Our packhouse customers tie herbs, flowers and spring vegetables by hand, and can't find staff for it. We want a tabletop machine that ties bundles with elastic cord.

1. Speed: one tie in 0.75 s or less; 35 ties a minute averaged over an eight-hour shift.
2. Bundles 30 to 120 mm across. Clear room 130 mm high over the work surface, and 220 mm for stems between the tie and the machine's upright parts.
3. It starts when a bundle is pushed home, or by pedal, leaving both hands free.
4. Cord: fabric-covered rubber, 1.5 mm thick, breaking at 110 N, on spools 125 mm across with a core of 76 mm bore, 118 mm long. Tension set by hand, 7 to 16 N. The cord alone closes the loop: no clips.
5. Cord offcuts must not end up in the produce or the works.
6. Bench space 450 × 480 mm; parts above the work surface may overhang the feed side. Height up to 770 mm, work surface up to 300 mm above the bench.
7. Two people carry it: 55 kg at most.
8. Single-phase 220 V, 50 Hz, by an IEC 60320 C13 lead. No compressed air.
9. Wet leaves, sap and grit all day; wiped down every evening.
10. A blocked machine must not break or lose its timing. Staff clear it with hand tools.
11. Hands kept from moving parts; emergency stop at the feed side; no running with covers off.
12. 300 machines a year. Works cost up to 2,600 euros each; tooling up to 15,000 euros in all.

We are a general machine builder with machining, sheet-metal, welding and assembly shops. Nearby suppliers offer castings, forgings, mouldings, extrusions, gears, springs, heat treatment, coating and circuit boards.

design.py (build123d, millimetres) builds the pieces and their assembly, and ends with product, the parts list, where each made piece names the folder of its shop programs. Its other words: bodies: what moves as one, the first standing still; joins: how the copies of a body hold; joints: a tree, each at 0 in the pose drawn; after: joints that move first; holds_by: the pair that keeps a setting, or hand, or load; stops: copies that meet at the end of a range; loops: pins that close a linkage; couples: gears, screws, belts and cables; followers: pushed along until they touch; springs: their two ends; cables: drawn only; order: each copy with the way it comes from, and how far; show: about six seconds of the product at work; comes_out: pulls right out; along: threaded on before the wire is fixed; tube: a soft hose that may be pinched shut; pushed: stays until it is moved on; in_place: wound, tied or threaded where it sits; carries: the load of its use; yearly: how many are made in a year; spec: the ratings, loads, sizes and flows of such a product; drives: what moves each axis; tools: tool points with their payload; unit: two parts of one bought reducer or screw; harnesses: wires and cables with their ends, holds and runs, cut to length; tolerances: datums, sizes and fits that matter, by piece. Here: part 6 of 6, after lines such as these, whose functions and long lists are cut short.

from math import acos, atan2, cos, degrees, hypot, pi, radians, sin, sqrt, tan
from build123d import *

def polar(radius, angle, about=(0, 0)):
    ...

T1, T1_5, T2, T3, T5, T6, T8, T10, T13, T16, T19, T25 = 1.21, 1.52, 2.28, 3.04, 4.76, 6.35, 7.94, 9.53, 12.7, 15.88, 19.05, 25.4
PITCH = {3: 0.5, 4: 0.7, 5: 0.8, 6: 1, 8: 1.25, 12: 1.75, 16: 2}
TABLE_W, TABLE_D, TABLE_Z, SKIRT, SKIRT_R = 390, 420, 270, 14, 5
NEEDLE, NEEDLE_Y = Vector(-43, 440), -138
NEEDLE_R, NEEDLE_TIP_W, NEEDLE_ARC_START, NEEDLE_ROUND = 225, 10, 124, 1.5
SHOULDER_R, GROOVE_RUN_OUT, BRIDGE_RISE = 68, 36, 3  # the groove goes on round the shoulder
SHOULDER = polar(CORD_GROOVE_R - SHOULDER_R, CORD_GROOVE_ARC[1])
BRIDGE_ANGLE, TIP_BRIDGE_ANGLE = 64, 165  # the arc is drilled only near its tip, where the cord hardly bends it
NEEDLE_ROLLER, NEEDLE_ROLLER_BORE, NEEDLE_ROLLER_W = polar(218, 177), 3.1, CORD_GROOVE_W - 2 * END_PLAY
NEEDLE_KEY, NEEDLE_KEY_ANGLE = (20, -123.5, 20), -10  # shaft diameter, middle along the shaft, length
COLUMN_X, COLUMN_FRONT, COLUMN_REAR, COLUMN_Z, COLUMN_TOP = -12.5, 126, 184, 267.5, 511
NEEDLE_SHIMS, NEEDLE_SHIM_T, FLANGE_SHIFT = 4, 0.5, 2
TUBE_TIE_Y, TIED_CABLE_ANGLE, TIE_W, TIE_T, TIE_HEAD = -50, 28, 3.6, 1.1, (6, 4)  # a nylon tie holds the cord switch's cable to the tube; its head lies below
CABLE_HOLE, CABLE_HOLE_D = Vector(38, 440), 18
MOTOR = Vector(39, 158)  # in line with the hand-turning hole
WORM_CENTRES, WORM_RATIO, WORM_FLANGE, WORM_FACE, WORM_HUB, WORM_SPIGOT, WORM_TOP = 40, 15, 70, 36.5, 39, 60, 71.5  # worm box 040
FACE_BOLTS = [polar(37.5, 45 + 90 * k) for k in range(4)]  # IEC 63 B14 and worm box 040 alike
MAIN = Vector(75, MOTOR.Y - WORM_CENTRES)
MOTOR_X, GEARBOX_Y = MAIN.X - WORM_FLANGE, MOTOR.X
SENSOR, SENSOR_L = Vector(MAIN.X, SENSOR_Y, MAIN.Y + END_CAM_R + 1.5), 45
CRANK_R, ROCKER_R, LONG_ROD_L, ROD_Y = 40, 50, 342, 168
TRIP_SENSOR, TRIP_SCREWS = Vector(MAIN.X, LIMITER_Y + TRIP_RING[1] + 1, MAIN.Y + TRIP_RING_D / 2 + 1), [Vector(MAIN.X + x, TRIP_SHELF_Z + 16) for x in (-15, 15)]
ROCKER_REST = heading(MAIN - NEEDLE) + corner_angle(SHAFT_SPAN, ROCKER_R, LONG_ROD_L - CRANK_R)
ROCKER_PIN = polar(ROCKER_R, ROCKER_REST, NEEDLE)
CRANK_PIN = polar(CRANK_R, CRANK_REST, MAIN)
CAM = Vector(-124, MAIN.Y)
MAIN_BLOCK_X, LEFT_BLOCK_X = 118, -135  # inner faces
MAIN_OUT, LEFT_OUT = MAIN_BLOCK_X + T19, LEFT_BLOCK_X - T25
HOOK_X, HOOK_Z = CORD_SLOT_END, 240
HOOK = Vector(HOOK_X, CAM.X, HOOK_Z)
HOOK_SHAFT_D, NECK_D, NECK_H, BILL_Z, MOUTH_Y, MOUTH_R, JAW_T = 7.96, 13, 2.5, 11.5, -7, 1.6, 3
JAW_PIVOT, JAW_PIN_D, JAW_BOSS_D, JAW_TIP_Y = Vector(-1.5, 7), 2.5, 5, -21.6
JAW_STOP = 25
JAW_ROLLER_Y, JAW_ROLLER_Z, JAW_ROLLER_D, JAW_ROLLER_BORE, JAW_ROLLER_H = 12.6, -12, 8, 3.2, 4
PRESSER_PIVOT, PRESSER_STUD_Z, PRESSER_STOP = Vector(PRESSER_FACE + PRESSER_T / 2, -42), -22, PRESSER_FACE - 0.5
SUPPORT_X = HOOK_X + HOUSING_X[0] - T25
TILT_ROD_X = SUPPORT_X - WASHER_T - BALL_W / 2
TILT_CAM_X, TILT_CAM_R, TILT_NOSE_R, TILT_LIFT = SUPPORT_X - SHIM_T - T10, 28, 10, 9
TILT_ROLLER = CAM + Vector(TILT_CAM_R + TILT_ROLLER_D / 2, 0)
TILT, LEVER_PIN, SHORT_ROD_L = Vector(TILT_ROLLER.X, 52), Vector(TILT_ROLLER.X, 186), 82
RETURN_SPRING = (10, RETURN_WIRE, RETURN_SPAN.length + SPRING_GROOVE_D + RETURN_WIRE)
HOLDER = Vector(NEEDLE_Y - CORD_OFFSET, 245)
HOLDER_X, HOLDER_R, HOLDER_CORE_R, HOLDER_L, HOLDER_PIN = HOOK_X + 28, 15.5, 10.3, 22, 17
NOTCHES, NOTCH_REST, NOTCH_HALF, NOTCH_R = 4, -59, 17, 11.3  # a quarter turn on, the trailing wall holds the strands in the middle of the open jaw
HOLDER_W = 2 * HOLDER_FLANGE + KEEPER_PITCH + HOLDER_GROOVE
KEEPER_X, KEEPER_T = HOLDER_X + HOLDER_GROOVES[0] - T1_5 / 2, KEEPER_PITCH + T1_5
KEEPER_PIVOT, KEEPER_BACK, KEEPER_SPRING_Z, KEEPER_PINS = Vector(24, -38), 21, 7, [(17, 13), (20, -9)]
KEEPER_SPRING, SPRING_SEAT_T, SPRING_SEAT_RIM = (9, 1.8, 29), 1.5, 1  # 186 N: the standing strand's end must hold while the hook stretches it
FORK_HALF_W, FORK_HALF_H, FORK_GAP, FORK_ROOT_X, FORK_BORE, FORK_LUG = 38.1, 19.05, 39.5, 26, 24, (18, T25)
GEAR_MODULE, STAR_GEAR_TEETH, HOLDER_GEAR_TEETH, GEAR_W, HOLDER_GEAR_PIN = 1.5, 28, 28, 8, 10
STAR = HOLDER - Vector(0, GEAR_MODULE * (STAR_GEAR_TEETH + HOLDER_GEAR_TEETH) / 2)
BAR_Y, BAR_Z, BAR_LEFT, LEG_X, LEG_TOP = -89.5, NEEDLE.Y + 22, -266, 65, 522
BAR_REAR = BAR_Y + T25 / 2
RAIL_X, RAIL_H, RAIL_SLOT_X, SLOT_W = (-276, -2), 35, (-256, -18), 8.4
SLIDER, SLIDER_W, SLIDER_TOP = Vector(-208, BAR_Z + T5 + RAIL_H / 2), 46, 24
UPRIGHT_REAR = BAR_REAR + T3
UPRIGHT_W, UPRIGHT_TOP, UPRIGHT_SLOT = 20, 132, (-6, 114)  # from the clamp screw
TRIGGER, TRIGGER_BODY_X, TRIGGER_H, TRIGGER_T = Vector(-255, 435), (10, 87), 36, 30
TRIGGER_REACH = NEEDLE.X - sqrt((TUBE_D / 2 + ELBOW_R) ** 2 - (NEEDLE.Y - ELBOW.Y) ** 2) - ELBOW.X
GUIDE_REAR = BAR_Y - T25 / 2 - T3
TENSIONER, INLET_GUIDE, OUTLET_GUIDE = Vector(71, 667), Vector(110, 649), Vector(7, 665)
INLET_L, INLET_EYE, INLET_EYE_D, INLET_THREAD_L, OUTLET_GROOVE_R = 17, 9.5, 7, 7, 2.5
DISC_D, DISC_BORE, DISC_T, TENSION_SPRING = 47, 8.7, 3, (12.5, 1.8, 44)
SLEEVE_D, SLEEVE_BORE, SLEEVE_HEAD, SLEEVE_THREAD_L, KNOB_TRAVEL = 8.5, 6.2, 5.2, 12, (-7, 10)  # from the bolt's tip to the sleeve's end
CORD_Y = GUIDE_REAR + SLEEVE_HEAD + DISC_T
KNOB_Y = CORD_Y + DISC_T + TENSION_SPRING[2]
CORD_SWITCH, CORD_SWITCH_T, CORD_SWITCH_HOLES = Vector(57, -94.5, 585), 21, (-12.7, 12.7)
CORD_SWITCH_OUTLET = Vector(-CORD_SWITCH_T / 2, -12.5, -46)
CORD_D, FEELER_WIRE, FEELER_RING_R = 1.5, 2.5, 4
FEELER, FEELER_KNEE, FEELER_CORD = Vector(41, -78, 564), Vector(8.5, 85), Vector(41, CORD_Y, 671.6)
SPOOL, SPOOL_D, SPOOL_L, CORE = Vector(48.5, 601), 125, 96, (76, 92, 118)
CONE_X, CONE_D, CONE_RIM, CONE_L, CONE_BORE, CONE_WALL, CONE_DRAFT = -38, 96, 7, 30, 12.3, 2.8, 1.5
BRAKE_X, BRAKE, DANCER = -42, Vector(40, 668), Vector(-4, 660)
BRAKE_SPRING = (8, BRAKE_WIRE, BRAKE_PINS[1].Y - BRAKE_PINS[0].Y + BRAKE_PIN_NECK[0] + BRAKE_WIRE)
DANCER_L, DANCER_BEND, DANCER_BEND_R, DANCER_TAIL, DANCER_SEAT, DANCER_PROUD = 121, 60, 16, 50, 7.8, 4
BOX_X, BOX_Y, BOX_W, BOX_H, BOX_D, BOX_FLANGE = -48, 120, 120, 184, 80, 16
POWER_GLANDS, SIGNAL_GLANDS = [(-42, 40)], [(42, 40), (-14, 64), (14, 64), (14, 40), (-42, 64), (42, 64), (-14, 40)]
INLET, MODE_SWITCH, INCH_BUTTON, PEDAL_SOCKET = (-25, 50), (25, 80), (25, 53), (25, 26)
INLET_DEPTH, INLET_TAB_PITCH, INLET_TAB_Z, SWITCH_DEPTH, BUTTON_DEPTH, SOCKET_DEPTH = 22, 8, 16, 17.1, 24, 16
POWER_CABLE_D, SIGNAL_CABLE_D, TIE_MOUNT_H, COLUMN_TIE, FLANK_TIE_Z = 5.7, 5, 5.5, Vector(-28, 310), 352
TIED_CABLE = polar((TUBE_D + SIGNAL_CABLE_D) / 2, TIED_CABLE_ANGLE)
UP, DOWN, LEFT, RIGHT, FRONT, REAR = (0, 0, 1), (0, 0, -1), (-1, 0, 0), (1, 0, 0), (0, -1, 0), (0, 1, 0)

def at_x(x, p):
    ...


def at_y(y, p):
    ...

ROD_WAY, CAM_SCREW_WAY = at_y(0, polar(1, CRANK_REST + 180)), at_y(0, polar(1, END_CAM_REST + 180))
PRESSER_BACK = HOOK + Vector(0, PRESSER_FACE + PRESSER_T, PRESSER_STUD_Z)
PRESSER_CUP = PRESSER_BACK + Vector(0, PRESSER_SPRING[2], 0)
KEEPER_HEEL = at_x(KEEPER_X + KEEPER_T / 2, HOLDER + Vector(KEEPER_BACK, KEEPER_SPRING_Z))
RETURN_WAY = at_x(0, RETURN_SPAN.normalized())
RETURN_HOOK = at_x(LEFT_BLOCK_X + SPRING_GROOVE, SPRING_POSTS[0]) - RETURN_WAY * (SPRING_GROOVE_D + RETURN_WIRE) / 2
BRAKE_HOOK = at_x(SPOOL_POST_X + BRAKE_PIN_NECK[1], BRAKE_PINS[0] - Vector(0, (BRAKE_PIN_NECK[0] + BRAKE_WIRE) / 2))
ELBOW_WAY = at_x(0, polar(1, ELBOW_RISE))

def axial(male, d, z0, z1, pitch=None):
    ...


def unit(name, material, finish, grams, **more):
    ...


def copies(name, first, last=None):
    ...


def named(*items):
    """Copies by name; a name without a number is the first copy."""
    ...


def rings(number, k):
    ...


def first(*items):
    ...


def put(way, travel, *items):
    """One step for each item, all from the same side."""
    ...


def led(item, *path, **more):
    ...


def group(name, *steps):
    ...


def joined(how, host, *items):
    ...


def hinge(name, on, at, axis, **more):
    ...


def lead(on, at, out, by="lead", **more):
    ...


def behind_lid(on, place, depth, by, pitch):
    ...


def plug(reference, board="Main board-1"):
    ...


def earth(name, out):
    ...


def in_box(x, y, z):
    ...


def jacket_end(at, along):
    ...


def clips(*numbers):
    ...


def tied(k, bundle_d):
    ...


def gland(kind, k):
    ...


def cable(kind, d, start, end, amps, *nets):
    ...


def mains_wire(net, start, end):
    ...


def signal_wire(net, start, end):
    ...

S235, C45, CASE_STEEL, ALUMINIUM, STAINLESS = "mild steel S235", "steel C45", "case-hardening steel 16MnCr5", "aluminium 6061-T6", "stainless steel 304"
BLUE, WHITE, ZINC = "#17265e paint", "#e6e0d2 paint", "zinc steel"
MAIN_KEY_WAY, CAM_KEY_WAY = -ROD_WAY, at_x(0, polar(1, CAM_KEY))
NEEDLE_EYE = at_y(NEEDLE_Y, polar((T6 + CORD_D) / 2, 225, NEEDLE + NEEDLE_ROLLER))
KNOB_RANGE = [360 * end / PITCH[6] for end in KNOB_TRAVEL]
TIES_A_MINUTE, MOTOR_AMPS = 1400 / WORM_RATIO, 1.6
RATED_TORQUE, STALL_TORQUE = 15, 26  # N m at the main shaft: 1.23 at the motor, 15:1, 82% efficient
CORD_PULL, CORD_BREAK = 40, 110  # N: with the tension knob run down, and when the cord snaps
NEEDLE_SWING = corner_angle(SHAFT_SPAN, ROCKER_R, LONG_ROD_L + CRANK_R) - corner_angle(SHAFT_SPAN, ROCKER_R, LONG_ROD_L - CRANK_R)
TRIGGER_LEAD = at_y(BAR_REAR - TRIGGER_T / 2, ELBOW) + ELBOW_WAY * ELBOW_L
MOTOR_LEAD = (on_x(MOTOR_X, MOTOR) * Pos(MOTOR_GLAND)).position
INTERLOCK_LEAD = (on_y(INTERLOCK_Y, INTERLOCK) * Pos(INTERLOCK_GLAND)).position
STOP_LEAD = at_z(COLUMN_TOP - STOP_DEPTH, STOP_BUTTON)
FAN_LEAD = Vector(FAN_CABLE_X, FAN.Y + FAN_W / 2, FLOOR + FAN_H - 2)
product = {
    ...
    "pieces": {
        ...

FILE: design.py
        "Tube tie": unit("nylon cable tie 200 x 3.6, natural", "PA6", "#e6e0d2 plastic", 0.8),
        "Cable clip": unit("nylon cable P-clip 10", "PA6", "white plastic", 0.8),
        "Tie mount": unit("self-adhesive cable tie mount 19 x 19", "PA6", "white plastic", 0.8),
        "Earth washer": unit("serrated lock washer DIN 6798 A 4.3", "spring steel", ZINC, 0.1),
        "Gland nut": unit("lock nut M12 x 1.5", "PA6", "grey plastic", 0.5, threads=axial(False, 12, 0, 3, 1.5)),
        "Mains inlet": unit("IEC C14 inlet with two-pole switch and fuse T 3.15 A, 250 V", "PA6", "black plastic", 28),
        "Inch button": unit("push button 16 mm, 250 V 2 A", "brass", "chrome", 14, threads=axial(True, 16, 0, -14, 1)),
        "Pedal socket": unit("panel socket 16 mm, 3 poles, 125 V 5 A", "zinc", "chrome", 10, threads=axial(True, 16, 0, -10, 1)),
        "Panel nut": unit("lock nut M16 x 1", "brass", "chrome", 3, threads=axial(False, 16, 0, 3, 1)),
        "Emergency stop": unit("emergency stop button 22 mm, 2 NC, 250 V 6 A", "PA6", "red plastic", 40, threads=axial(True, 22, 0, -14, 1)),
        "Stop nut": unit("lock nut M22 x 1", "PA6", "black plastic", 1.5, threads=axial(False, 22, 0, 5, 1)),
        "Interlock switch": unit("key interlock switch, 2 NC, 250 V 6 A", "PA6", "red plastic", 85),
        "Interlock key": unit("angled coded actuator, from the maker of the interlock", STAINLESS, "stainless steel", 26),
    },
    "bodies": {
        "frame": named("Base plate"),
        "rotor": named("Motor shaft", "Gearbox worm"),
        "main shaft": named("Main shaft", "Gearbox wheel", "Gearbox key", "Crank key", "Hub key-1", copies("Front spacer", 2), "Rear spacer", "End cam", "Cam set screw", "Shim ring-1",
                            "Limiter hub", "Limiter flange", "Crank", copies("Crank screw", 6), "End washer-3", "End screw-3",
                            "Mitre gear-1", "Shim-1", "End washer-1", "End screw-1", "Inner ring 6303-1", "Inner ring 6003-1", "Rod end ball-1", "Rod end screw-1"),
        "needle rod": named("Needle rod", "Rod end-1", "Left rod end-1", "Rod nut-1", "Left rod nut-1"),
        "needle": named("Needle", "Needle shaft", "Needle key", "Needle hub", copies("Needle tip pin", 2), copies("Bridge pin", 2), "Needle cap", copies("Hub pin", 2), "Needle screw",
                        copies("Needle shim", 2 * NEEDLE_SHIMS), "Rocker", "Rocker pin", "Left rod end ball-1", "Rod end screw-2"),
        "needle roller": named("Needle roller"),
        "cam shaft": named("Cam shaft", "Cam key", copies("Hub key", 2, 4), "Mitre gear-2", "Shim-2", "Inner ring 6303-2", copies("Inner ring 6003", 2, 4), copies("Cam shaft nut", 2),
                           "Cam spacer", "Support spacer", "Wheel spacer", "Long spacer", "Mitre spacer", "Drive wheel", "Gear sector", copies("Sector screw", 3), copies("Sector pin", 2),
                           "Shim ring-2", "Lock rim", copies("Rim screw", 4), "Tilt cam", "Geneva driver", "Geneva pin"),
        "knotter tilt": named("Knotter support", copies("Outer ring 6003", 3, 4), "Knotter housing", copies("Housing screw", 2), "Upper hook bush", "Lower hook bush", "Grease nipple",
                              "Presser shaft", "Presser clip", "Presser stud", "Spring cup", copies("Presser nut", 2), "Tilt eye", "Spring post-2",
                              "Knife arm", copies("Arm screw", 2), "Knife", "Knife plate", copies("Knife screw", 2), "Cord return plate", copies("Return plate screw", 2)),
        "hook": named("Knotter hook", "Jaw pin", "Hook pinion", "Lock shoe", copies("Hook pin", 2)),
        "jaw": named("Knotter jaw", "Jaw roller pin"),
        "jaw roller": named("Jaw roller"),
        "presser": named("Presser", copies("Presser bush", 2)),
        "tilt lever": named("Tilt lever", "Tilt shaft", "Tilt spacer", copies("Inner ring 6202", 2), "End washer-2", "End screw-2", "Tilt roller pin",
                            "Rod end ball-2", "Rod end screw-3", "Rod end washer"),
        "tilt roller": named("Tilt roller", "Roller bush"),
        "tilt rod": named("Tilt rod", "Rod end-2", "Stop washer", copies("Rod nut", 2, 3)),
        "star": named("Geneva star", "Star gear", copies("Star pin", 2), "Star shaft", "Star spacer", "Star nut", copies("Inner ring 608", 2)),
        "holder": named("Cord holder", "Holder shaft", "Holder gear", copies("Holder pin", 2), copies("Inner ring 6001", 2)),
        "keeper": named(copies("Keeper plate", 2), "Keeper spacer", copies("Keeper pin", 2)),
        "slider": named("Slider"),
        "clamp knob": named("Clamp knob", "Clamp stud"),
        "upright": named("Trigger upright", "Trigger switch", "Trigger head", "Trigger gland", copies("Switch screw", 3)),
        "trigger": named("Trigger rod"),
        "tension knob": named("Tension knob"),
        "feeler": named("Cord feeler"),
        "spool": named(copies("Spool holder", 2), "Spool core", "Cord package"),
        "spool brake": named("Spool brake", "Dancer bar", "Cord collar", "Brake pin-2"),
    },
    "joins": [
        # MIG fillet welds, before coating; the rail in stitches
        *joined("weld", "Column shell", "Column deck", "Column cap"), *joined("weld", "Shaft tube", "Tube flange"), *joined("weld", "Cross bar", "Frame foot", "Trigger rail"),
        *joined("press", "Shaft tube", copies("Needle bush", 2)),
        *joined("press", "Needle", copies("Needle tip pin", 2), copies("Bridge pin", 2), copies("Hub pin", 2)),
        *joined("press", "Needle hub", copies("Hub pin", 2)), *joined("press", "Rocker", "Rocker pin"),
        *joined("press", "Front block", "Outer ring 6303-1"), *joined("press", "Gearbox plate", "Torque bush"), *joined("press", "Tilt roller", "Roller bush"),
        *joined("press", "Main block", "Outer ring 6303-2", copies("Outer ring 608", 2), copies("Housing dowel", 2)),
        *joined("press", "Left block", copies("Outer ring 6202", 2)),
        *joined("press", "Knotter support", copies("Outer ring 6003", 3, 4)), *joined("press", "Holder housing", copies("Outer ring 6001", 2)),
        *joined("press", "Drive wheel", copies("Sector pin", 2)), *joined("press", "Geneva driver", "Geneva pin"), *joined("press", "Star gear", copies("Star pin", 2)),
        *joined("press", "Knotter housing", "Upper hook bush", "Lower hook bush", "Presser shaft"), *joined("press", "Presser", copies("Presser bush", 2)),
        *joined("press", "Knotter hook", "Jaw pin", copies("Hook pin", 2)), *joined("press", "Knotter jaw", "Jaw roller pin"),
        *joined("press", "Tilt lever", "Tilt shaft", "Tilt roller pin"), *joined("press", "Holder shaft", copies("Holder pin", 2)),
        *joined("press", "Keeper plate-1", copies("Keeper pin", 2)), *joined("press", "Keeper plate-2", copies("Keeper pin", 2)),
        *joined("press", "Spool brake", "Dancer bar", "Brake pin-2"), *joined("press", "Dancer bar", "Cord collar"), *joined("press", "Spool post", "Brake pin-1"),
        *joined("press", "Spool core", copies("Spool holder", 2)), *joined("glue", "Inlet guide", "Ceramic eye"),
        *joined("press", "Knotter support", "Tilt eye"),
        *joined("press", "Electric box", copies("Standoff", 8), copies("Clinch nut", 4), copies("Earth stud", 3)), *joined("snap", "Box lid", "Mains inlet", "Mode switch"),
        *joined("press", "Box lid", "Earth stud-4"),
        *joined("glue", "Gearbox case", "Tie mount-1"), *joined("glue", "Column shell", copies("Tie mount", 2, 3)),
        *joined("tie", "Shaft tube", "Tube tie"), *joined("glue", "Rear block", "Tie mount-4"), *joined("glue", "Electric box", copies("Tie mount", 5, 6)),
    ],
    "joints": [
        hinge("main shaft", "frame", at_y(GEARBOX_Y, MAIN), FRONT),
        hinge("rotor", "frame", at_x(MOTOR_X, MOTOR), LEFT),
        hinge("needle rod", "main shaft", at_y(ROD_Y, CRANK_PIN), FRONT),
        hinge("needle", "frame", at_y(0, NEEDLE), FRONT),
        hinge("needle roller", "needle", at_y(NEEDLE_Y, NEEDLE + NEEDLE_ROLLER), FRONT),
        hinge("cam shaft", "frame", at_x(0, CAM), RIGHT),
        hinge("tilt lever", "frame", at_x(LEFT_BLOCK_X, TILT), LEFT, range=[-0.5, 8.3]),
        hinge("tilt roller", "tilt lever", at_x(TILT_CAM_X, TILT_ROLLER), LEFT),
        hinge("tilt rod", "tilt lever", at_x(TILT_ROD_X, LEVER_PIN), LEFT, range=[-1.5, 0.2]),
        hinge("knotter tilt", "frame", at_x(SUPPORT_X, CAM), LEFT, range=[-0.3, 15.5]),
        hinge("hook", "knotter tilt", HOOK, DOWN),
        hinge("jaw", "hook", HOOK + at_x(0, JAW_PIVOT), RIGHT, range=[0, JAW_STOP]),
        hinge("jaw roller", "jaw", HOOK + Vector(0, JAW_ROLLER_Y, JAW_ROLLER_Z), UP),
        hinge("presser", "knotter tilt", HOOK + at_x(0, PRESSER_PIVOT), LEFT, range=[-1, 7.5]),
        hinge("star", "frame", at_x(MAIN_OUT, STAR), LEFT),
        hinge("holder", "frame", at_x(FORK_ROOT_X, HOLDER), RIGHT),
        hinge("keeper", "frame", at_x(KEEPER_X, HOLDER + KEEPER_PIVOT), LEFT, range=[0, 3], holds_by="load"),
        {"name": "trigger reach", "type": "slide", "on": "frame", "moves": "slider", "at": list(at_y(BAR_REAR, SLIDER)), "axis": RIGHT, "range": [RAIL_SLOT_X[0] - SLIDER.X, TRIGGER_REACH],
         "after": {"clamp knob": 90}, "holds_by": ["Slider-1", "Trigger rail-1"]},
        {"name": "trigger height", "type": "slide", "on": "slider", "moves": "upright", "at": list(at_y(BAR_REAR, SLIDER)), "axis": UP, "range": [-UPRIGHT_SLOT[1], -UPRIGHT_SLOT[0]],
         "after": {"clamp knob": 90}, "holds_by": ["Clamp knob-1", "Trigger upright-1"]},
        {"name": "clamp knob", "type": "screw", "on": "slider", "moves": "clamp knob", "at": list(at_y(UPRIGHT_REAR, SLIDER)), "axis": REAR, "pitch": PITCH[8], "range": [0, 1800], "comes_out": True},
        hinge("trigger", "upright", at_y(BAR_REAR - TRIGGER_T, TRIGGER), FRONT, range=[-90, 90], holds_by="load"),
        {"name": "tension knob", "type": "screw", "on": "frame", "moves": "tension knob", "at": list(at_y(KNOB_Y, TENSIONER)), "axis": FRONT, "pitch": PITCH[6],
         "range": KNOB_RANGE, "comes_out": True},
        hinge("feeler", "frame", FEELER, LEFT, range=[-1, 8], holds_by="load"),
        hinge("spool", "frame", at_x(CONE_X, SPOOL), LEFT),
        hinge("spool brake", "frame", at_x(BRAKE_X, BRAKE), RIGHT, range=[0, 5.5], holds_by="load"),
    ],
    "stops": [
        {"joint": "trigger reach", "at": RAIL_SLOT_X[0] - SLIDER.X, "between": ["Clamp stud-1", "Trigger rail-1"]},
        {"joint": "trigger reach", "at": TRIGGER_REACH, "between": ["Trigger gland-1", "Shaft tube-1"]},
        *[{"joint": "trigger height", "at": -end, "between": ["Trigger upright-1", "Clamp stud-1"]} for end in UPRIGHT_SLOT],
        {"joint": "tension knob", "at": KNOB_RANGE[1], "between": ["Tension knob-1", "Tension sleeve-1"]},
    ],
    "loops": [{"between": ["needle rod", "needle"], "at": list(at_y(ROD_Y, ROCKER_PIN)), "axis": FRONT}],
    "couples": [
        {"follows": "rotor", "drive": "main shaft", "ratio": WORM_RATIO, "between": ["Gearbox worm-1", "Gearbox wheel-1"], "unit": True},
        {"follows": "cam shaft", "drive": "main shaft", "ratio": 1, "between": ["Mitre gear-2", "Mitre gear-1"]},
        {"follows": "holder", "drive": "star", "ratio": STAR_GEAR_TEETH / HOLDER_GEAR_TEETH, "between": ["Holder gear-1", "Star gear-1"]},
    ],
    "followers": [
        {"joint": "tilt lever", "between": ["Tilt roller-1", "Tilt cam-1"], "toward": -1},
        {"joint": "knotter tilt", "between": ["Tilt eye-1", "Stop washer-1"], "toward": -1},
        {"joint": "tilt rod", "between": ["Tilt rod-1", "Tilt eye-1"], "toward": -1},
        {"joint": "star", "between": ["Geneva star-1", "Geneva pin-1"], "pushed": True},
        {"joint": "hook", "between": ["Hook pinion-1", "Gear sector-1"], "pushed": True},
        {"joint": "jaw", "between": ["Jaw roller-1", "Knotter housing-1"], "toward": -1},
        {"joint": "presser", "between": ["Presser-1", "Jaw roller-1", "Release screw-1"], "toward": -1},
    ],
    "springs": [
        {"copy": "Presser spring-1", "from": ["presser", list(PRESSER_BACK)], "to": ["knotter tilt", list(PRESSER_CUP)]},
        {"copy": "Return spring-1", "from": ["frame", list(RETURN_HOOK)], "to": ["knotter tilt", list(RETURN_HOOK + RETURN_WAY * RETURN_SPRING[2])]},
        {"copy": "Keeper spring-1", "from": ["keeper", list(KEEPER_HEEL)], "to": ["frame", list(KEEPER_HEEL + Vector(0, KEEPER_SPRING[2], 0))]},
        {"copy": "Brake spring-1", "from": ["frame", list(BRAKE_HOOK)], "to": ["spool brake", list(BRAKE_HOOK + Vector(0, 0, BRAKE_SPRING[2]))]},
        {"copy": "Tension spring-1", "from": ["frame", list(at_y(CORD_Y + DISC_T, TENSIONER))], "to": ["tension knob", list(at_y(KNOB_Y, TENSIONER))]},
    ],
    "drives": [{"joint": "main shaft", "by": ["Motor case-1", "Motor shaft-1"], "rated": RATED_TORQUE, "peak": STALL_TORQUE, "speed": 6 * TIES_A_MINUTE, "brake": False}],
    "tools": [{"on": "Needle-1", "at": list(NEEDLE_EYE), "payload_kg": 3}, {"on": "Table-1", "at": [HOOK_X, NEEDLE_Y + 20, TABLE_Z], "payload_kg": 5}],
    "harnesses": [
        {"name": "Mains", "after": "Board screw-1",
         "ends": {"inlet": behind_lid("Mains inlet-1", Vector(INLET) + Vector(0, INLET_TAB_Z), INLET_DEPTH, "spade 4.8", INLET_TAB_PITCH), "board": plug("J1"), "earth": earth("supply", DOWN)},
         "runs": [["inlet", 85, "board"], ["inlet", 110, "earth"]],
         "wires": [mains_wire("N", "inlet.1", "board.1"), mains_wire("L", "inlet.3", "board.2"), mains_wire("PE", "inlet.2", "earth.1")]},
        {"name": "Lid earth", "after": "Board screw-1",
         "ends": {"box": earth("lid", FRONT), "lid": earth("on lid", DOWN)},
         "runs": [["box", 100, "lid"]],
         "wires": [mains_wire("PE", "box.1", "lid.1")]},
        {"name": "Panel", "after": "Board screw-1",
         "ends": {"board": plug("J9"), "mode": behind_lid("Mode switch-1", MODE_SWITCH, SWITCH_DEPTH, "spade 4.8", 7),
                  "inch": behind_lid("Inch button-1", INCH_BUTTON, BUTTON_DEPTH, "solder", 6), "pedal": behind_lid("Pedal socket-1", PEDAL_SOCKET, SOCKET_DEPTH, "solder", 4)},
         "runs": [["board", 105, end] for end in ("mode", "inch", "pedal")],
         "wires": [signal_wire(net, f"board.{k}", end) for k, (net, end) in
                   enumerate([("TRIGGER", "mode.1"), ("ROD", "mode.2"), ("+12V", "inch.1"), ("CALL", "inch.2"), ("+12V", "pedal.1"), ("PEDAL", "pedal.2"), ("GND", "pedal.3")], 1)]},
        {"name": "Brake power", "after": "Board screw-1",
         "ends": {"main": plug("J5"), "brake": plug("J1", "Brake board-1")},
         "runs": [["main", 115, "brake"]],
         "wires": [mains_wire(net, f"main.{k}", f"brake.{k}") for k, net in enumerate(("BRAKE", "L", "N"), 1)]},
        {"name": "Brake control", "after": "Board screw-1",
         "ends": {"main": plug("J10"), "brake": plug("J2", "Brake board-1")},
         "runs": [["main", 92, "brake"]],
         "wires": [signal_wire(net, f"main.{k}", f"brake.{k}") for k, net in enumerate(("+12V", "GND", "DRIVE"), 1)]},
        {"name": "Motor", "after": "Board screw-1",
         "ends": {"motor": lead("Motor case-1", MOTOR_LEAD, REAR), "jacket": jacket_end(in_box(*POWER_GLANDS[0], BOX_H - 18), DOWN), "board": plug("J4"), "earth": earth("motor", DOWN)},
         "holds": {"gland": gland("Power", 1)},
         "runs": [["motor", 88, "gland", 35, "jacket"], ["jacket", 84, "board"], ["jacket", 105, "earth"]],
         "cables": [cable("3x0.75 black cable", POWER_CABLE_D, "jacket", "motor", MOTOR_AMPS, "U", "N", "PE")],
         "wires": [mains_wire("U", "jacket.1", "board.1"), mains_wire("N", "jacket.2", "board.2"), mains_wire("PE", "jacket.3", "earth.1")]},
        {"name": "Drive", "after": "Board screw-1",
         "ends": {"sensor": lead("End sensor-1", SENSOR + Vector(0, 0, SENSOR_L), UP), "interlock": lead("Interlock switch-1", INTERLOCK_LEAD, LEFT), "end": plug("J8"), "table": plug("J3")},
         "holds": {"tie": tied(1, SIGNAL_CABLE_D), **clips(4), "fork": {"at": [25, 99.8, 211], "along": LEFT}, "g1": gland("Signal", 1), "g2": gland("Signal", 4)},
         "runs": [["sensor", 100, "tie", 80, "c4", 23, "fork", 105, [-3, 118, 240], "g1", 124, "end"], ["interlock", 78, "c4"], ["fork", 125, [-25, 115, 240], "g2", 141, "table"]],
         "cables": [cable("3x0.34 black cable", SIGNAL_CABLE_D, "end", "sensor", 0.05, "+12V", "GND", "END"),
                    cable("4x0.25 black cable", SIGNAL_CABLE_D, "table", "interlock", 0.05, "STOP_A", "SAFE_A", "STOP_B", "SAFE_B")]},
        {"name": "Trip sensor", "after": "Board screw-1",
         "ends": {"sensor": lead("Trip sensor-1", TRIP_SENSOR + Vector(0, 0, SENSOR_L), UP), "board": plug("J11")},
         "holds": {"tie": tied(4, SIGNAL_CABLE_D), "gland": gland("Signal", 6)},
         "runs": [["sensor", 53, "tie", 130, [12, 138, 248], [-2, 162, 266], "gland", 100, "board"]],
         "cables": [cable("3x0.34 black cable", SIGNAL_CABLE_D, "board", "sensor", 0.05, "+12V", "GND", "ENGAGED")]},
        {"name": "Fan", "after": "Board screw-1",
         "ends": {"fan": lead("Fan-1", FAN_LEAD, REAR), "board": plug("J12")},
         "holds": {"low": tied(5, SIGNAL_CABLE_D), "high": tied(6, SIGNAL_CABLE_D), "gland": gland("Signal", 7)},
         "runs": [["fan", 62, "low", 91, "high", 125, [-58, 136, 252], "gland", 125, "board"]],
         "cables": [cable("2x0.5 black cable", SIGNAL_CABLE_D, "board", "fan", 0.08, "+12V", "GND")]},
        {"name": "Head", "after": "Tube tie-1",
         "ends": {"trigger": lead("Trigger gland-1", TRIGGER_LEAD, list(ELBOW_WAY)), "feeler": lead("Cord switch-1", CORD_SWITCH + CORD_SWITCH_OUTLET, DOWN), "start": plug("J6"), "cord": plug("J7")},
         "holds": {**clips(1, 2, 3), "tie": tied(2, 2 * SIGNAL_CABLE_D), "g2": gland("Signal", 2), "g3": gland("Signal", 3),
                   "bar": {"tie": "Cross bar-1", "at": [5, BAR_Y - 2, BAR_Z - SIGNAL_CABLE_D / 2], "along": LEFT},
                   "tube": {"by": "Tube tie-1", "at": list(at_y(TUBE_TIE_Y, NEEDLE + TIED_CABLE)), "along": REAR},
                   "grommet": {"by": "Grommet-1", "at": list(at_y(COLUMN_FRONT + 1, CABLE_HOLE)), "along": REAR}},
         "runs": [["trigger", 325, [-140, -60, 465], [-118, -62, 500], [-85, -62, 516], [-45, -64, 498], [-10, -60, 470], [10, -30, 458], [-5, 15, 452], "c2",
                   100, "grommet", 105, [36, 156, 412], "c3", 85, "tie", 112, "g2", 146, "start"],
                  ["feeler", 114, [39, -107, 500], [31, -107, 470], "bar", 60, "tube", 41, "c1", 66, "c2"],
                  ["tie", 112, "g3", 146, "cord"]],
         "cables": [cable("2x0.5 grey cable", SIGNAL_CABLE_D, "start", "trigger", 0.05, "+12V", "TRIGGER"), cable("2x0.5 grey cable", SIGNAL_CABLE_D, "cord", "feeler", 0.05, "+12V", "CORD")]},
        {"name": "Emergency stop", "after": "Guide nut-1",
         "ends": {"button": lead("Emergency stop-1", STOP_LEAD, DOWN, "ferrule", row=REAR, pitch=4), "board": plug("J2")},
         "holds": {"tie": tied(3, SIGNAL_CABLE_D), "gland": gland("Signal", 5)},
         "runs": [["button", 138, "tie", 144, "gland", 140, "board"]],
         "cables": [cable("4x0.25 black cable", SIGNAL_CABLE_D, "board", "button", 0.05, "+12V", "STOP_A", "+12V", "STOP_B")]},
    ],

    # Supplies: 220 V 50 Hz, 1.6 A, from the inlet with its switch and fuse T 3.15 A (harness Mains); 12 V, 0.25 A, from PS1 behind fuse T 160 mA.
    # 12 V, two channels, each through emergency stop (J2, harness Emergency stop) and table interlock (J3, Drive): one feeds relay K1 and the guided relay K2,
    # the other fires the triac. A welded K2 or a shorted triac is found by the board, and bars the next start.
    # 220 V loads: the motor by K2, that triac and K1 in series (J4, Motor); its direct-current brake, 60 V, by the brake board (J5, Brake power; J10, Brake control).
    # 12 V load: the motor's fan, 0.08 A (J12, Fan).
    # 12 V inputs: trigger (J6) and cord switch (J7) by harness Head; end sensor (J8, Drive); the limiter's trip sensor (J11, Trip sensor); mode switch, inch button and pedal (J9, Panel).
    "cables": [
        # The elastic cord: spool, dancer bar, inlet eye, tensioner, feeler, outlet guide, needle, table slot, hook, holder
        *[{"d": CORD_D, "finish": "white fabric", "through": [[a, list(p), list((q - p).normalized())], [b, list(q), list((q - p).normalized())]]}
          for way in [[("frame", at_x(24, polar(SPOOL_D / 2, 163, SPOOL))), *[("spool brake", at_x(53, polar((T8 + CORD_D) / 2 + 0.3, a, DANCER))) for a in (-15, 22, 60, 98)],
                       ("frame", at_y(GUIDE_REAR + INLET_EYE, INLET_GUIDE + Vector(10, 0))), ("frame", at_y(GUIDE_REAR + INLET_EYE, INLET_GUIDE - Vector(9, 0))),
                       *[("frame", at_y(CORD_Y, polar(r, a, TENSIONER))) for r, a in ((DISC_D / 2, -20), ((SLEEVE_D + CORD_D) / 2, 70))],
                       ("feeler", FEELER_CORD), ("frame", at_y(CORD_Y, OUTLET_GUIDE + Vector(0, 6.2))),
                       ("needle", at_y(NEEDLE_Y, polar(SHOULDER_R + CORD_D / 2, BRIDGE_ANGLE, NEEDLE + SHOULDER)))],
                      [("needle", NEEDLE_EYE), ("frame", Vector(HOOK_X - JAW_T / 2, NEEDLE_Y, HOOK_Z + 5.2)),
                       *[("frame", at_x(x, polar(NOTCH_R + 0.8, NOTCH_REST + 8, HOLDER))) for x in (HOLDER_X - 1, HOLDER_X + HOLDER_W + 1)],
                       ("frame", at_x(HOLDER_X + HOLDER_W + 1, polar(NOTCH_R + 0.8, NOTCH_REST + 80, HOLDER)))]]
          for (a, p), (b, q) in zip(way, way[1:])],
    ],
    "order": sum([
        first("Base plate"), put(UP, 35, "Fan", copies("Fan screw", 4)),
        group("keyed main shaft", first("Main shaft"), put(MAIN_KEY_WAY, 10, "Gearbox key")),
        group("front block", first("Front block"), put(FRONT, 20, rings(6303, 1), copies("Retaining washer", 2), copies("Retaining screw", 2))),
        group("rear block", first("Rear block"), put(REAR, 20, rings(6003, 1)),
              put(FRONT, 45, "Interlock plate", copies("Plate screw", 3, 4), "Interlock switch", copies("Switch screw", 4, 5), "Cable clip-3", "Clip screw-4")),
        group("sensor", first("End sensor"), put(DOWN, 25, "Sensor nut-1", "Sensor plate", "Sensor nut-2")),
        group("trip sensor", first("Trip sensor"), put(DOWN, 25, "Trip nut-1", "Trip bracket", "Trip nut-2")),
        group("drive", first("Gearbox case", "Gearbox worm", "Gearbox wheel"), put(LEFT, 40, ["Motor case", "Motor shaft"]),
              *[led(f"Motor bolt-{k}", (13, 0, 0), (0, 2 * p.X, 0)) for k, p in enumerate(FACE_BOLTS, 1)],
              put(REAR, 40, "Gearbox plate", copies("Gearbox screw", 4), "Torque bush"), put(FRONT, 170, "Short tie rod"),
              put(FRONT, 170, "@keyed main shaft", "Front spacer-2", "End cam"), put(CAM_SCREW_WAY, 12, "Cam set screw"),
              put(FRONT, 90, "Front spacer-1", "@front block", "Block screw-2", "Shim-1"), put(MAIN_KEY_WAY, 10, "Hub key-1"), put(FRONT, 40, "Mitre gear-1", "End washer-1", "End screw-1"),
              put(REAR, 90, "Rear spacer", "@rear block", "Block screw-1", "Shim ring-1"), put(MAIN_KEY_WAY, 10, "Crank key"),
              put(REAR, 40, ["Limiter hub", "Limiter flange"], "Crank", copies("Crank screw", 6), "End washer-3", "End screw-3"),
              put(UP, 30, "@sensor", copies("Plate screw", 2), "Tie mount-1", "@trip sensor"), put(REAR, 20, copies("Trip screw", 2), "Tie mount-4")),
        put(UP, 60, "@drive"), put(DOWN, 17, copies("Base screw", 4)),

        group("jaw", first("Knotter jaw"), put(DOWN, 20, "Jaw roller", "Jaw roller pin")),
        group("hook", first("Knotter hook"), led("@jaw", (0, 38, 0), turn={"at": list(HOOK + at_x(0, JAW_PIVOT)), "axis": RIGHT, "angle": 15}), put(RIGHT, 15, "Jaw pin")),
        group("presser", first("Presser"), put(LEFT, 10, "Presser bush-1"), put(RIGHT, 10, "Presser bush-2")),
        group("knotter head", first("Knotter housing"), put(UP, 25, "Upper hook bush"), put(DOWN, 20, "Lower hook bush"), put(REAR, 20, "Grease nipple"),
              put(UP, 90, "@hook"), put(DOWN, 35, "Hook pinion", "Lock shoe"), put(FRONT, 25, copies("Hook pin", 2)), put(REAR, 25, "@presser"), put(LEFT, 40, "Presser shaft"),
              put(REAR, 45, "Presser clip", "Presser stud", "Presser spring", "Spring cup", "Presser nut-1", "Presser nut-2"),
              put(RIGHT, 20, "Knife arm", copies("Arm screw", 2), "Knife", "Knife plate", copies("Knife screw", 2))),
        group("knotter", first("Knotter support"), put(LEFT, 20, rings(6003, 3), "Tilt eye", "Spring post-2"),
              put(RIGHT, 30, "Support spacer", rings(6003, 4), "Cord return plate", copies("Return plate screw", 2))),
        group("wheel", first("Drive wheel"), put(LEFT, 20, "Gear sector", copies("Sector pin", 2), copies("Sector screw", 3), "Lock rim"), put(RIGHT, 20, copies("Rim screw", 4))),
        group("tilt roller", first("Tilt roller"), put(RIGHT, 15, "Roller bush")),
        group("tilt lever", first("Tilt lever"), put(LEFT, 20, "Tilt shaft"), put(RIGHT, 25, "@tilt roller", "Tilt roller pin")),
        group("left block", first("Left block"), put(LEFT, 20, rings(6003, 2), rings(6202, 1)), put(RIGHT, 35, "Tilt spacer", rings(6202, 2), "@tilt lever"),
              put(LEFT, 20, "End washer-2", "End screw-2"), put(RIGHT, 15, "Spring post-1")),
        group("main block", first("Main block"), put(LEFT, 20, rings(608, 1)), put(RIGHT, 20, rings(6303, 2), copies("Retaining washer", 3, 4), copies("Retaining screw", 3, 4)),
              put(RIGHT, 20, "Star spacer", rings(608, 2)), put(LEFT, 55, "Star shaft"), put(RIGHT, 35, "Star gear")),
        group("keeper", first("Keeper plate-1"), put(RIGHT, 10, "Keeper spacer", "Keeper plate-2", copies("Keeper pin", 2))),
        group("holder", first("Holder housing"), put(LEFT, 70, rings(6001, 1)), put(RIGHT, 160, "Holder shaft", rings(6001, 2), "Holder gear"), put(LEFT, 30, "Cord holder"),
              put(UP, 40, copies("Holder pin", 2)), put(LEFT, 20, "Keeper washer"), put((0, 0.9, 0.4), 30, "@keeper"), put(LEFT, 25, "Keeper screw"),
              put(REAR, 32, "Keeper spring", "Spring seat", copies("Stop spacer", 2), "Stop plate", copies("Spacer screw", 2), "Keeper adjuster", "Adjuster nut-1")),
        group("stripper", first("Stripper plate"), put(DOWN, 10, "Stripper finger"), put(UP, 15, copies("Finger screw", 2))),
        group("Geneva driver", first("Geneva driver"), put(LEFT, 20, "Geneva pin")),
        group("tilt rod", first("Tilt rod"), put(REAR, 20, "Rod nut-2", ["Rod end-2", "Rod end ball-2"])),
        group("tying unit", first("Cam shaft"), put(CAM_KEY_WAY, 10, "Hub key-2"), put(LEFT, 170, "@wheel", "Shim ring-2", "Wheel spacer", "@knotter", "Shim-2"), put(CAM_KEY_WAY, 10, "Cam key"),
              put(LEFT, 70, "Tilt cam", "Cam spacer", "@left block", "Cam shaft nut-1"), put(RIGHT, 200, "Long spacer"), put(CAM_KEY_WAY, 10, "Hub key-3"),
              put(RIGHT, 90, "Mitre gear-2", "Mitre spacer", "Long tie rod", "@main block", "Block screw-4"), put(LEFT, 40, "Block screw-3"),
              led("@tilt rod", (0, 80, 0), (0, 0, 60)), put(UP, 60, "Rod end washer"), put(RIGHT, 22, "Rod end screw-3"), put(FRONT, 40, "Stop washer", "Rod nut-3", "Return spring"),
              put(UP, 60, "@holder"), put(RIGHT, 40, copies("Housing dowel", 2), copies("Block screw", 5, 6), "Geneva star", copies("Star pin", 2), "Star nut"),
              put((0, -0.9, -0.4), 30, "Scrap chute"), put(LEFT, 20, copies("Chute screw", 2)),
              put(CAM_KEY_WAY, 10, "Hub key-4"), put(RIGHT, 45, "@Geneva driver", "Cam shaft nut-2")),
        led("@tying unit", (0, -4, 0), (0, -12, 12), (0, -60, 0), (0, 0, 200)), put(DOWN, 17, copies("Base screw", 5, 8)), put(RIGHT, 40, copies("Block screw", 7, 8)),
        group("release post", first("Release post"), put(REAR, 45, "Release screw", "Adjuster nut-2")), put(UP, 250, "@release post"), put(DOWN, 17, "Base screw-16"),
        put(UP, 110, "@knotter head"), put(LEFT, 40, copies("Housing screw", 2)), put(UP, 20, "@stripper", copies("Stripper screw", 4)),
        put(FRONT, 55, "Scrap duct"), put(UP, 12, copies("Duct screw", 2)), put(DOWN, 20, copies("Rubber foot", 4)), put(UP, 11, copies("Foot nut", 4)),

        group("electric box", first("Electric box"), put(FRONT, 15, copies("Standoff", 8), copies("Clinch nut", 4), copies("Tie mount", 5, 6)), put(LEFT, 15, copies("Earth stud", 3)),
              put(RIGHT, 15, copies("Earth washer", 3), copies("Earth nut", 3)), put(UP, 15, "Power gland", copies("Signal gland", 7)), put(DOWN, 12, copies("Gland nut", 8))),
        put(UP, 60, "@electric box", copies("Box screw", 2)), *[led(board, (4, 4, 0), (0, 90, 0)) for board in ("Main board", "Brake board")], put(REAR, 90, copies("Board screw", 8)),
        group("box lid", first("Box lid"), put(REAR, 30, "Earth stud-4", ["Mains inlet", "Mode switch", "Inch button", "Pedal socket"]), put(FRONT, 30, copies("Panel nut", 2), "Earth washer-4", "Earth nut-4")),
        put(UP, 60, copies("Pillar", 3)), put(DOWN, 17, copies("Base screw", 9, 11)),

        group("tube", first("Shaft tube"), put(REAR, 30, "Tube flange", "Needle bush-2"), put(FRONT, 20, "Needle bush-1"), put(RIGHT, 15, "Grease plug")),
        group("needle shaft", first("Needle shaft"), put(REAR, 20, "Rocker"), put(at_y(0, polar(1, ROCKER_REST + 90)), 40, "Rocker pin"),
              put(FRONT, 300, *copies("Needle shim", NEEDLE_SHIMS + 1, 2 * NEEDLE_SHIMS)[::-1])),
        group("column", first("Column deck"), put(UP, 20, "Column shell", "Column cap"), led("Backing plate", (0, 10, 0), (20, 0, 0), (0, 70, 0)),
              put(FRONT, 30, "Face plate", "Face plate screw", "@tube", copies("Flange screw", 4), "Grommet"), put(REAR, 340, "@needle shaft"),
              put(RIGHT, 20, ["Small clip", "Cable clip-1"], copies("Clip screw", 2)), put(REAR, 60, "Cable clip-2", "Clip screw-3", "Tie mount-2"),
              led("Tie mount-3", (40, 0, 0), (0, 60, 0)), put(UP, 45, "Emergency stop"), led("Stop nut", (0, 0, -40), (25, 0, 0), (0, 60, 0))),
        put(UP, 40, "@column", copies("Deck screw", 5)),
        group("needle rod", first("Needle rod"), put(-ROD_WAY, 20, "Rod nut-1", ["Rod end-1", "Rod end ball-1"]), put(ROD_WAY, 20, "Left rod nut-1", ["Left rod end-1", "Left rod end ball-1"])),
        led("@needle rod", (0, 70, 0)), put(REAR, 25, copies("Rod end screw", 2)),

        group("upper frame", first("Cross bar"), put(DOWN, 20, "Frame foot"), put(UP, 20, "Trigger rail")),
        put(UP, 50, "@upper frame", ["Frame screw", "Frame bolt"]),
        group("trigger", first("Trigger upright"), put(FRONT, 45, ["Trigger switch", "Trigger head", "Trigger gland", "Trigger rod"], copies("Switch screw", 3))),
        put(REAR, 50, "@trigger"), put(FRONT, 30, "Slider"), put(REAR, 25, ["Clamp knob", "Clamp stud"]),
        group("guide plate", first("Guide plate"), put(FRONT, 90, "Switch bracket", copies("Bracket screw", 2)), put(LEFT, 30, ["Cord switch", "Cord feeler"], copies("Cord switch screw", 2)),
              put(REAR, 20, ["Outlet guide", "Inlet guide"]), put(FRONT, 90, copies("Guide screw", 2), "Tension bolt"),
              put(RIGHT, 20, "Ceramic eye"), put(REAR, 90, "Tension sleeve", "Tension disc-1", "Tension disc-2", "Tension spring", "Tension knob")),
        put(FRONT, 50, "@guide plate"), put(RIGHT, 35, "Guide bolt"), put(LEFT, 25, "Guide washer", "Guide clamp nut"), put(LEFT, 18, "Guide nut"), [{"put": named("Tube tie"), "in_place": "tied"}],
        group("needle", first("Needle hub"), put(FRONT, 30, "Needle", copies("Hub pin", 2)), put(DOWN, 20, "Needle roller"), put(FRONT, 15, copies("Needle tip pin", 2), copies("Bridge pin", 2))),
        put(FRONT, 45, *copies("Needle shim", NEEDLE_SHIMS)[::-1]), put(at_y(0, polar(1, NEEDLE_KEY_ANGLE)), 10, "Needle key"), put(FRONT, 45, "@needle", "Needle cap", "Needle screw"),

        put(UP, 20, "Spool post", copies("Spool post bolt", 2)), put(RIGHT, 30, ["Spool spindle", "Brake pivot", "Brake pin-1"]), put(LEFT, 25, "Spindle washer", ["Spindle nut", "Brake nut"]),
        group("dancer", first("Dancer bar"), put(LEFT, DANCER_L, "Cord collar")),
        group("spool brake", first("Spool brake"), put(RIGHT, 20, "@dancer"), put(LEFT, 20, "Brake pin-2")),
        put(RIGHT, 170, "Spindle spacer", "Spool holder-1", "@spool brake"), put(UP, 15, "Brake clip"), put(FRONT, 8, "Brake spring"),
        put(RIGHT, 160, ["Spool core", "Cord package"], "Spool holder-2", "Spool collar"), put(UP, 12, "Collar screw"),

        put(REAR, 45, "Column cover", copies("Cover screw", 4), "@box lid", copies("Lid screw", 4)),
        put(UP, 40, copies("Corner post", 4)), put(DOWN, 17, copies("Base screw", 12, 15)),
        put(FRONT, 30, "Front panel", copies("Panel screw", 4)), put(REAR, 30, "Rear panel", copies("Panel screw", 5, 8)),
        put(LEFT, 30, "Left panel", copies("Panel screw", 9, 12)), put(RIGHT, 30, "Right panel", copies("Panel screw", 13, 16)),
        group("table", first("Table"), put(DOWN, 20, "Interlock key"), put(UP, 20, copies("Key rivet", 2))),
        led("@table", (0, 0, 45), (0, -430, 0)), put(UP, 20, copies("Table screw", 4)),
    ], []),
    "show": [
        {"move": {"trigger": 60, "spool": 90, "spool brake": 4}, "seconds": 0.4},
        {"move": {"trigger": 0}, "seconds": 0.2},
        {"move": {"main shaft": 180, "spool": 300}, "seconds": 3, "steady": True},
        {"move": {"main shaft": 360, "spool brake": 0}, "seconds": 3, "steady": True},
    ],
    "tolerances": {"together": [["Main block", "Holder housing"], ["Needle", "Needle hub"], ["Needle", "Needle cap"], ["Star gear", "Geneva star"]]},  # dowel holes, reamed through both pieces
    "carries": [{"on": ["Table-1"], "newtons": 50}],
    "spec": {
        "grams": 47000,
        "size": [None, TABLE_D, None],
        "volts": 220,
        "watts": 300,
        "work": [{"drive": "main shaft", "by": "motor", "out": "needle", "travel": round(NEEDLE_SWING), "newtons": CORD_PULL * NEEDLE_R, "rated": 1000 * RATED_TORQUE}],
        "loads": [{"on": "Needle-1", "newtons": CORD_BREAK, "way": list((HOOK - NEEDLE_EYE).normalized()), "at": list(NEEDLE_EYE)}, {"joint": "main shaft", "newton_metres": STALL_TORQUE}],
        "mates": [["Motor case-1", "IEC 63 B14 motor", list(at_x(MOTOR_X, MOTOR)), LEFT], ["Gearbox case-1", "IEC 63 B14 input"], ["Rear block-1", "housing seat 6003"],
                  ["Drive wheel-1", "keyed hub 17"], ["Column cap-1", "22 hole"]],
    },
}
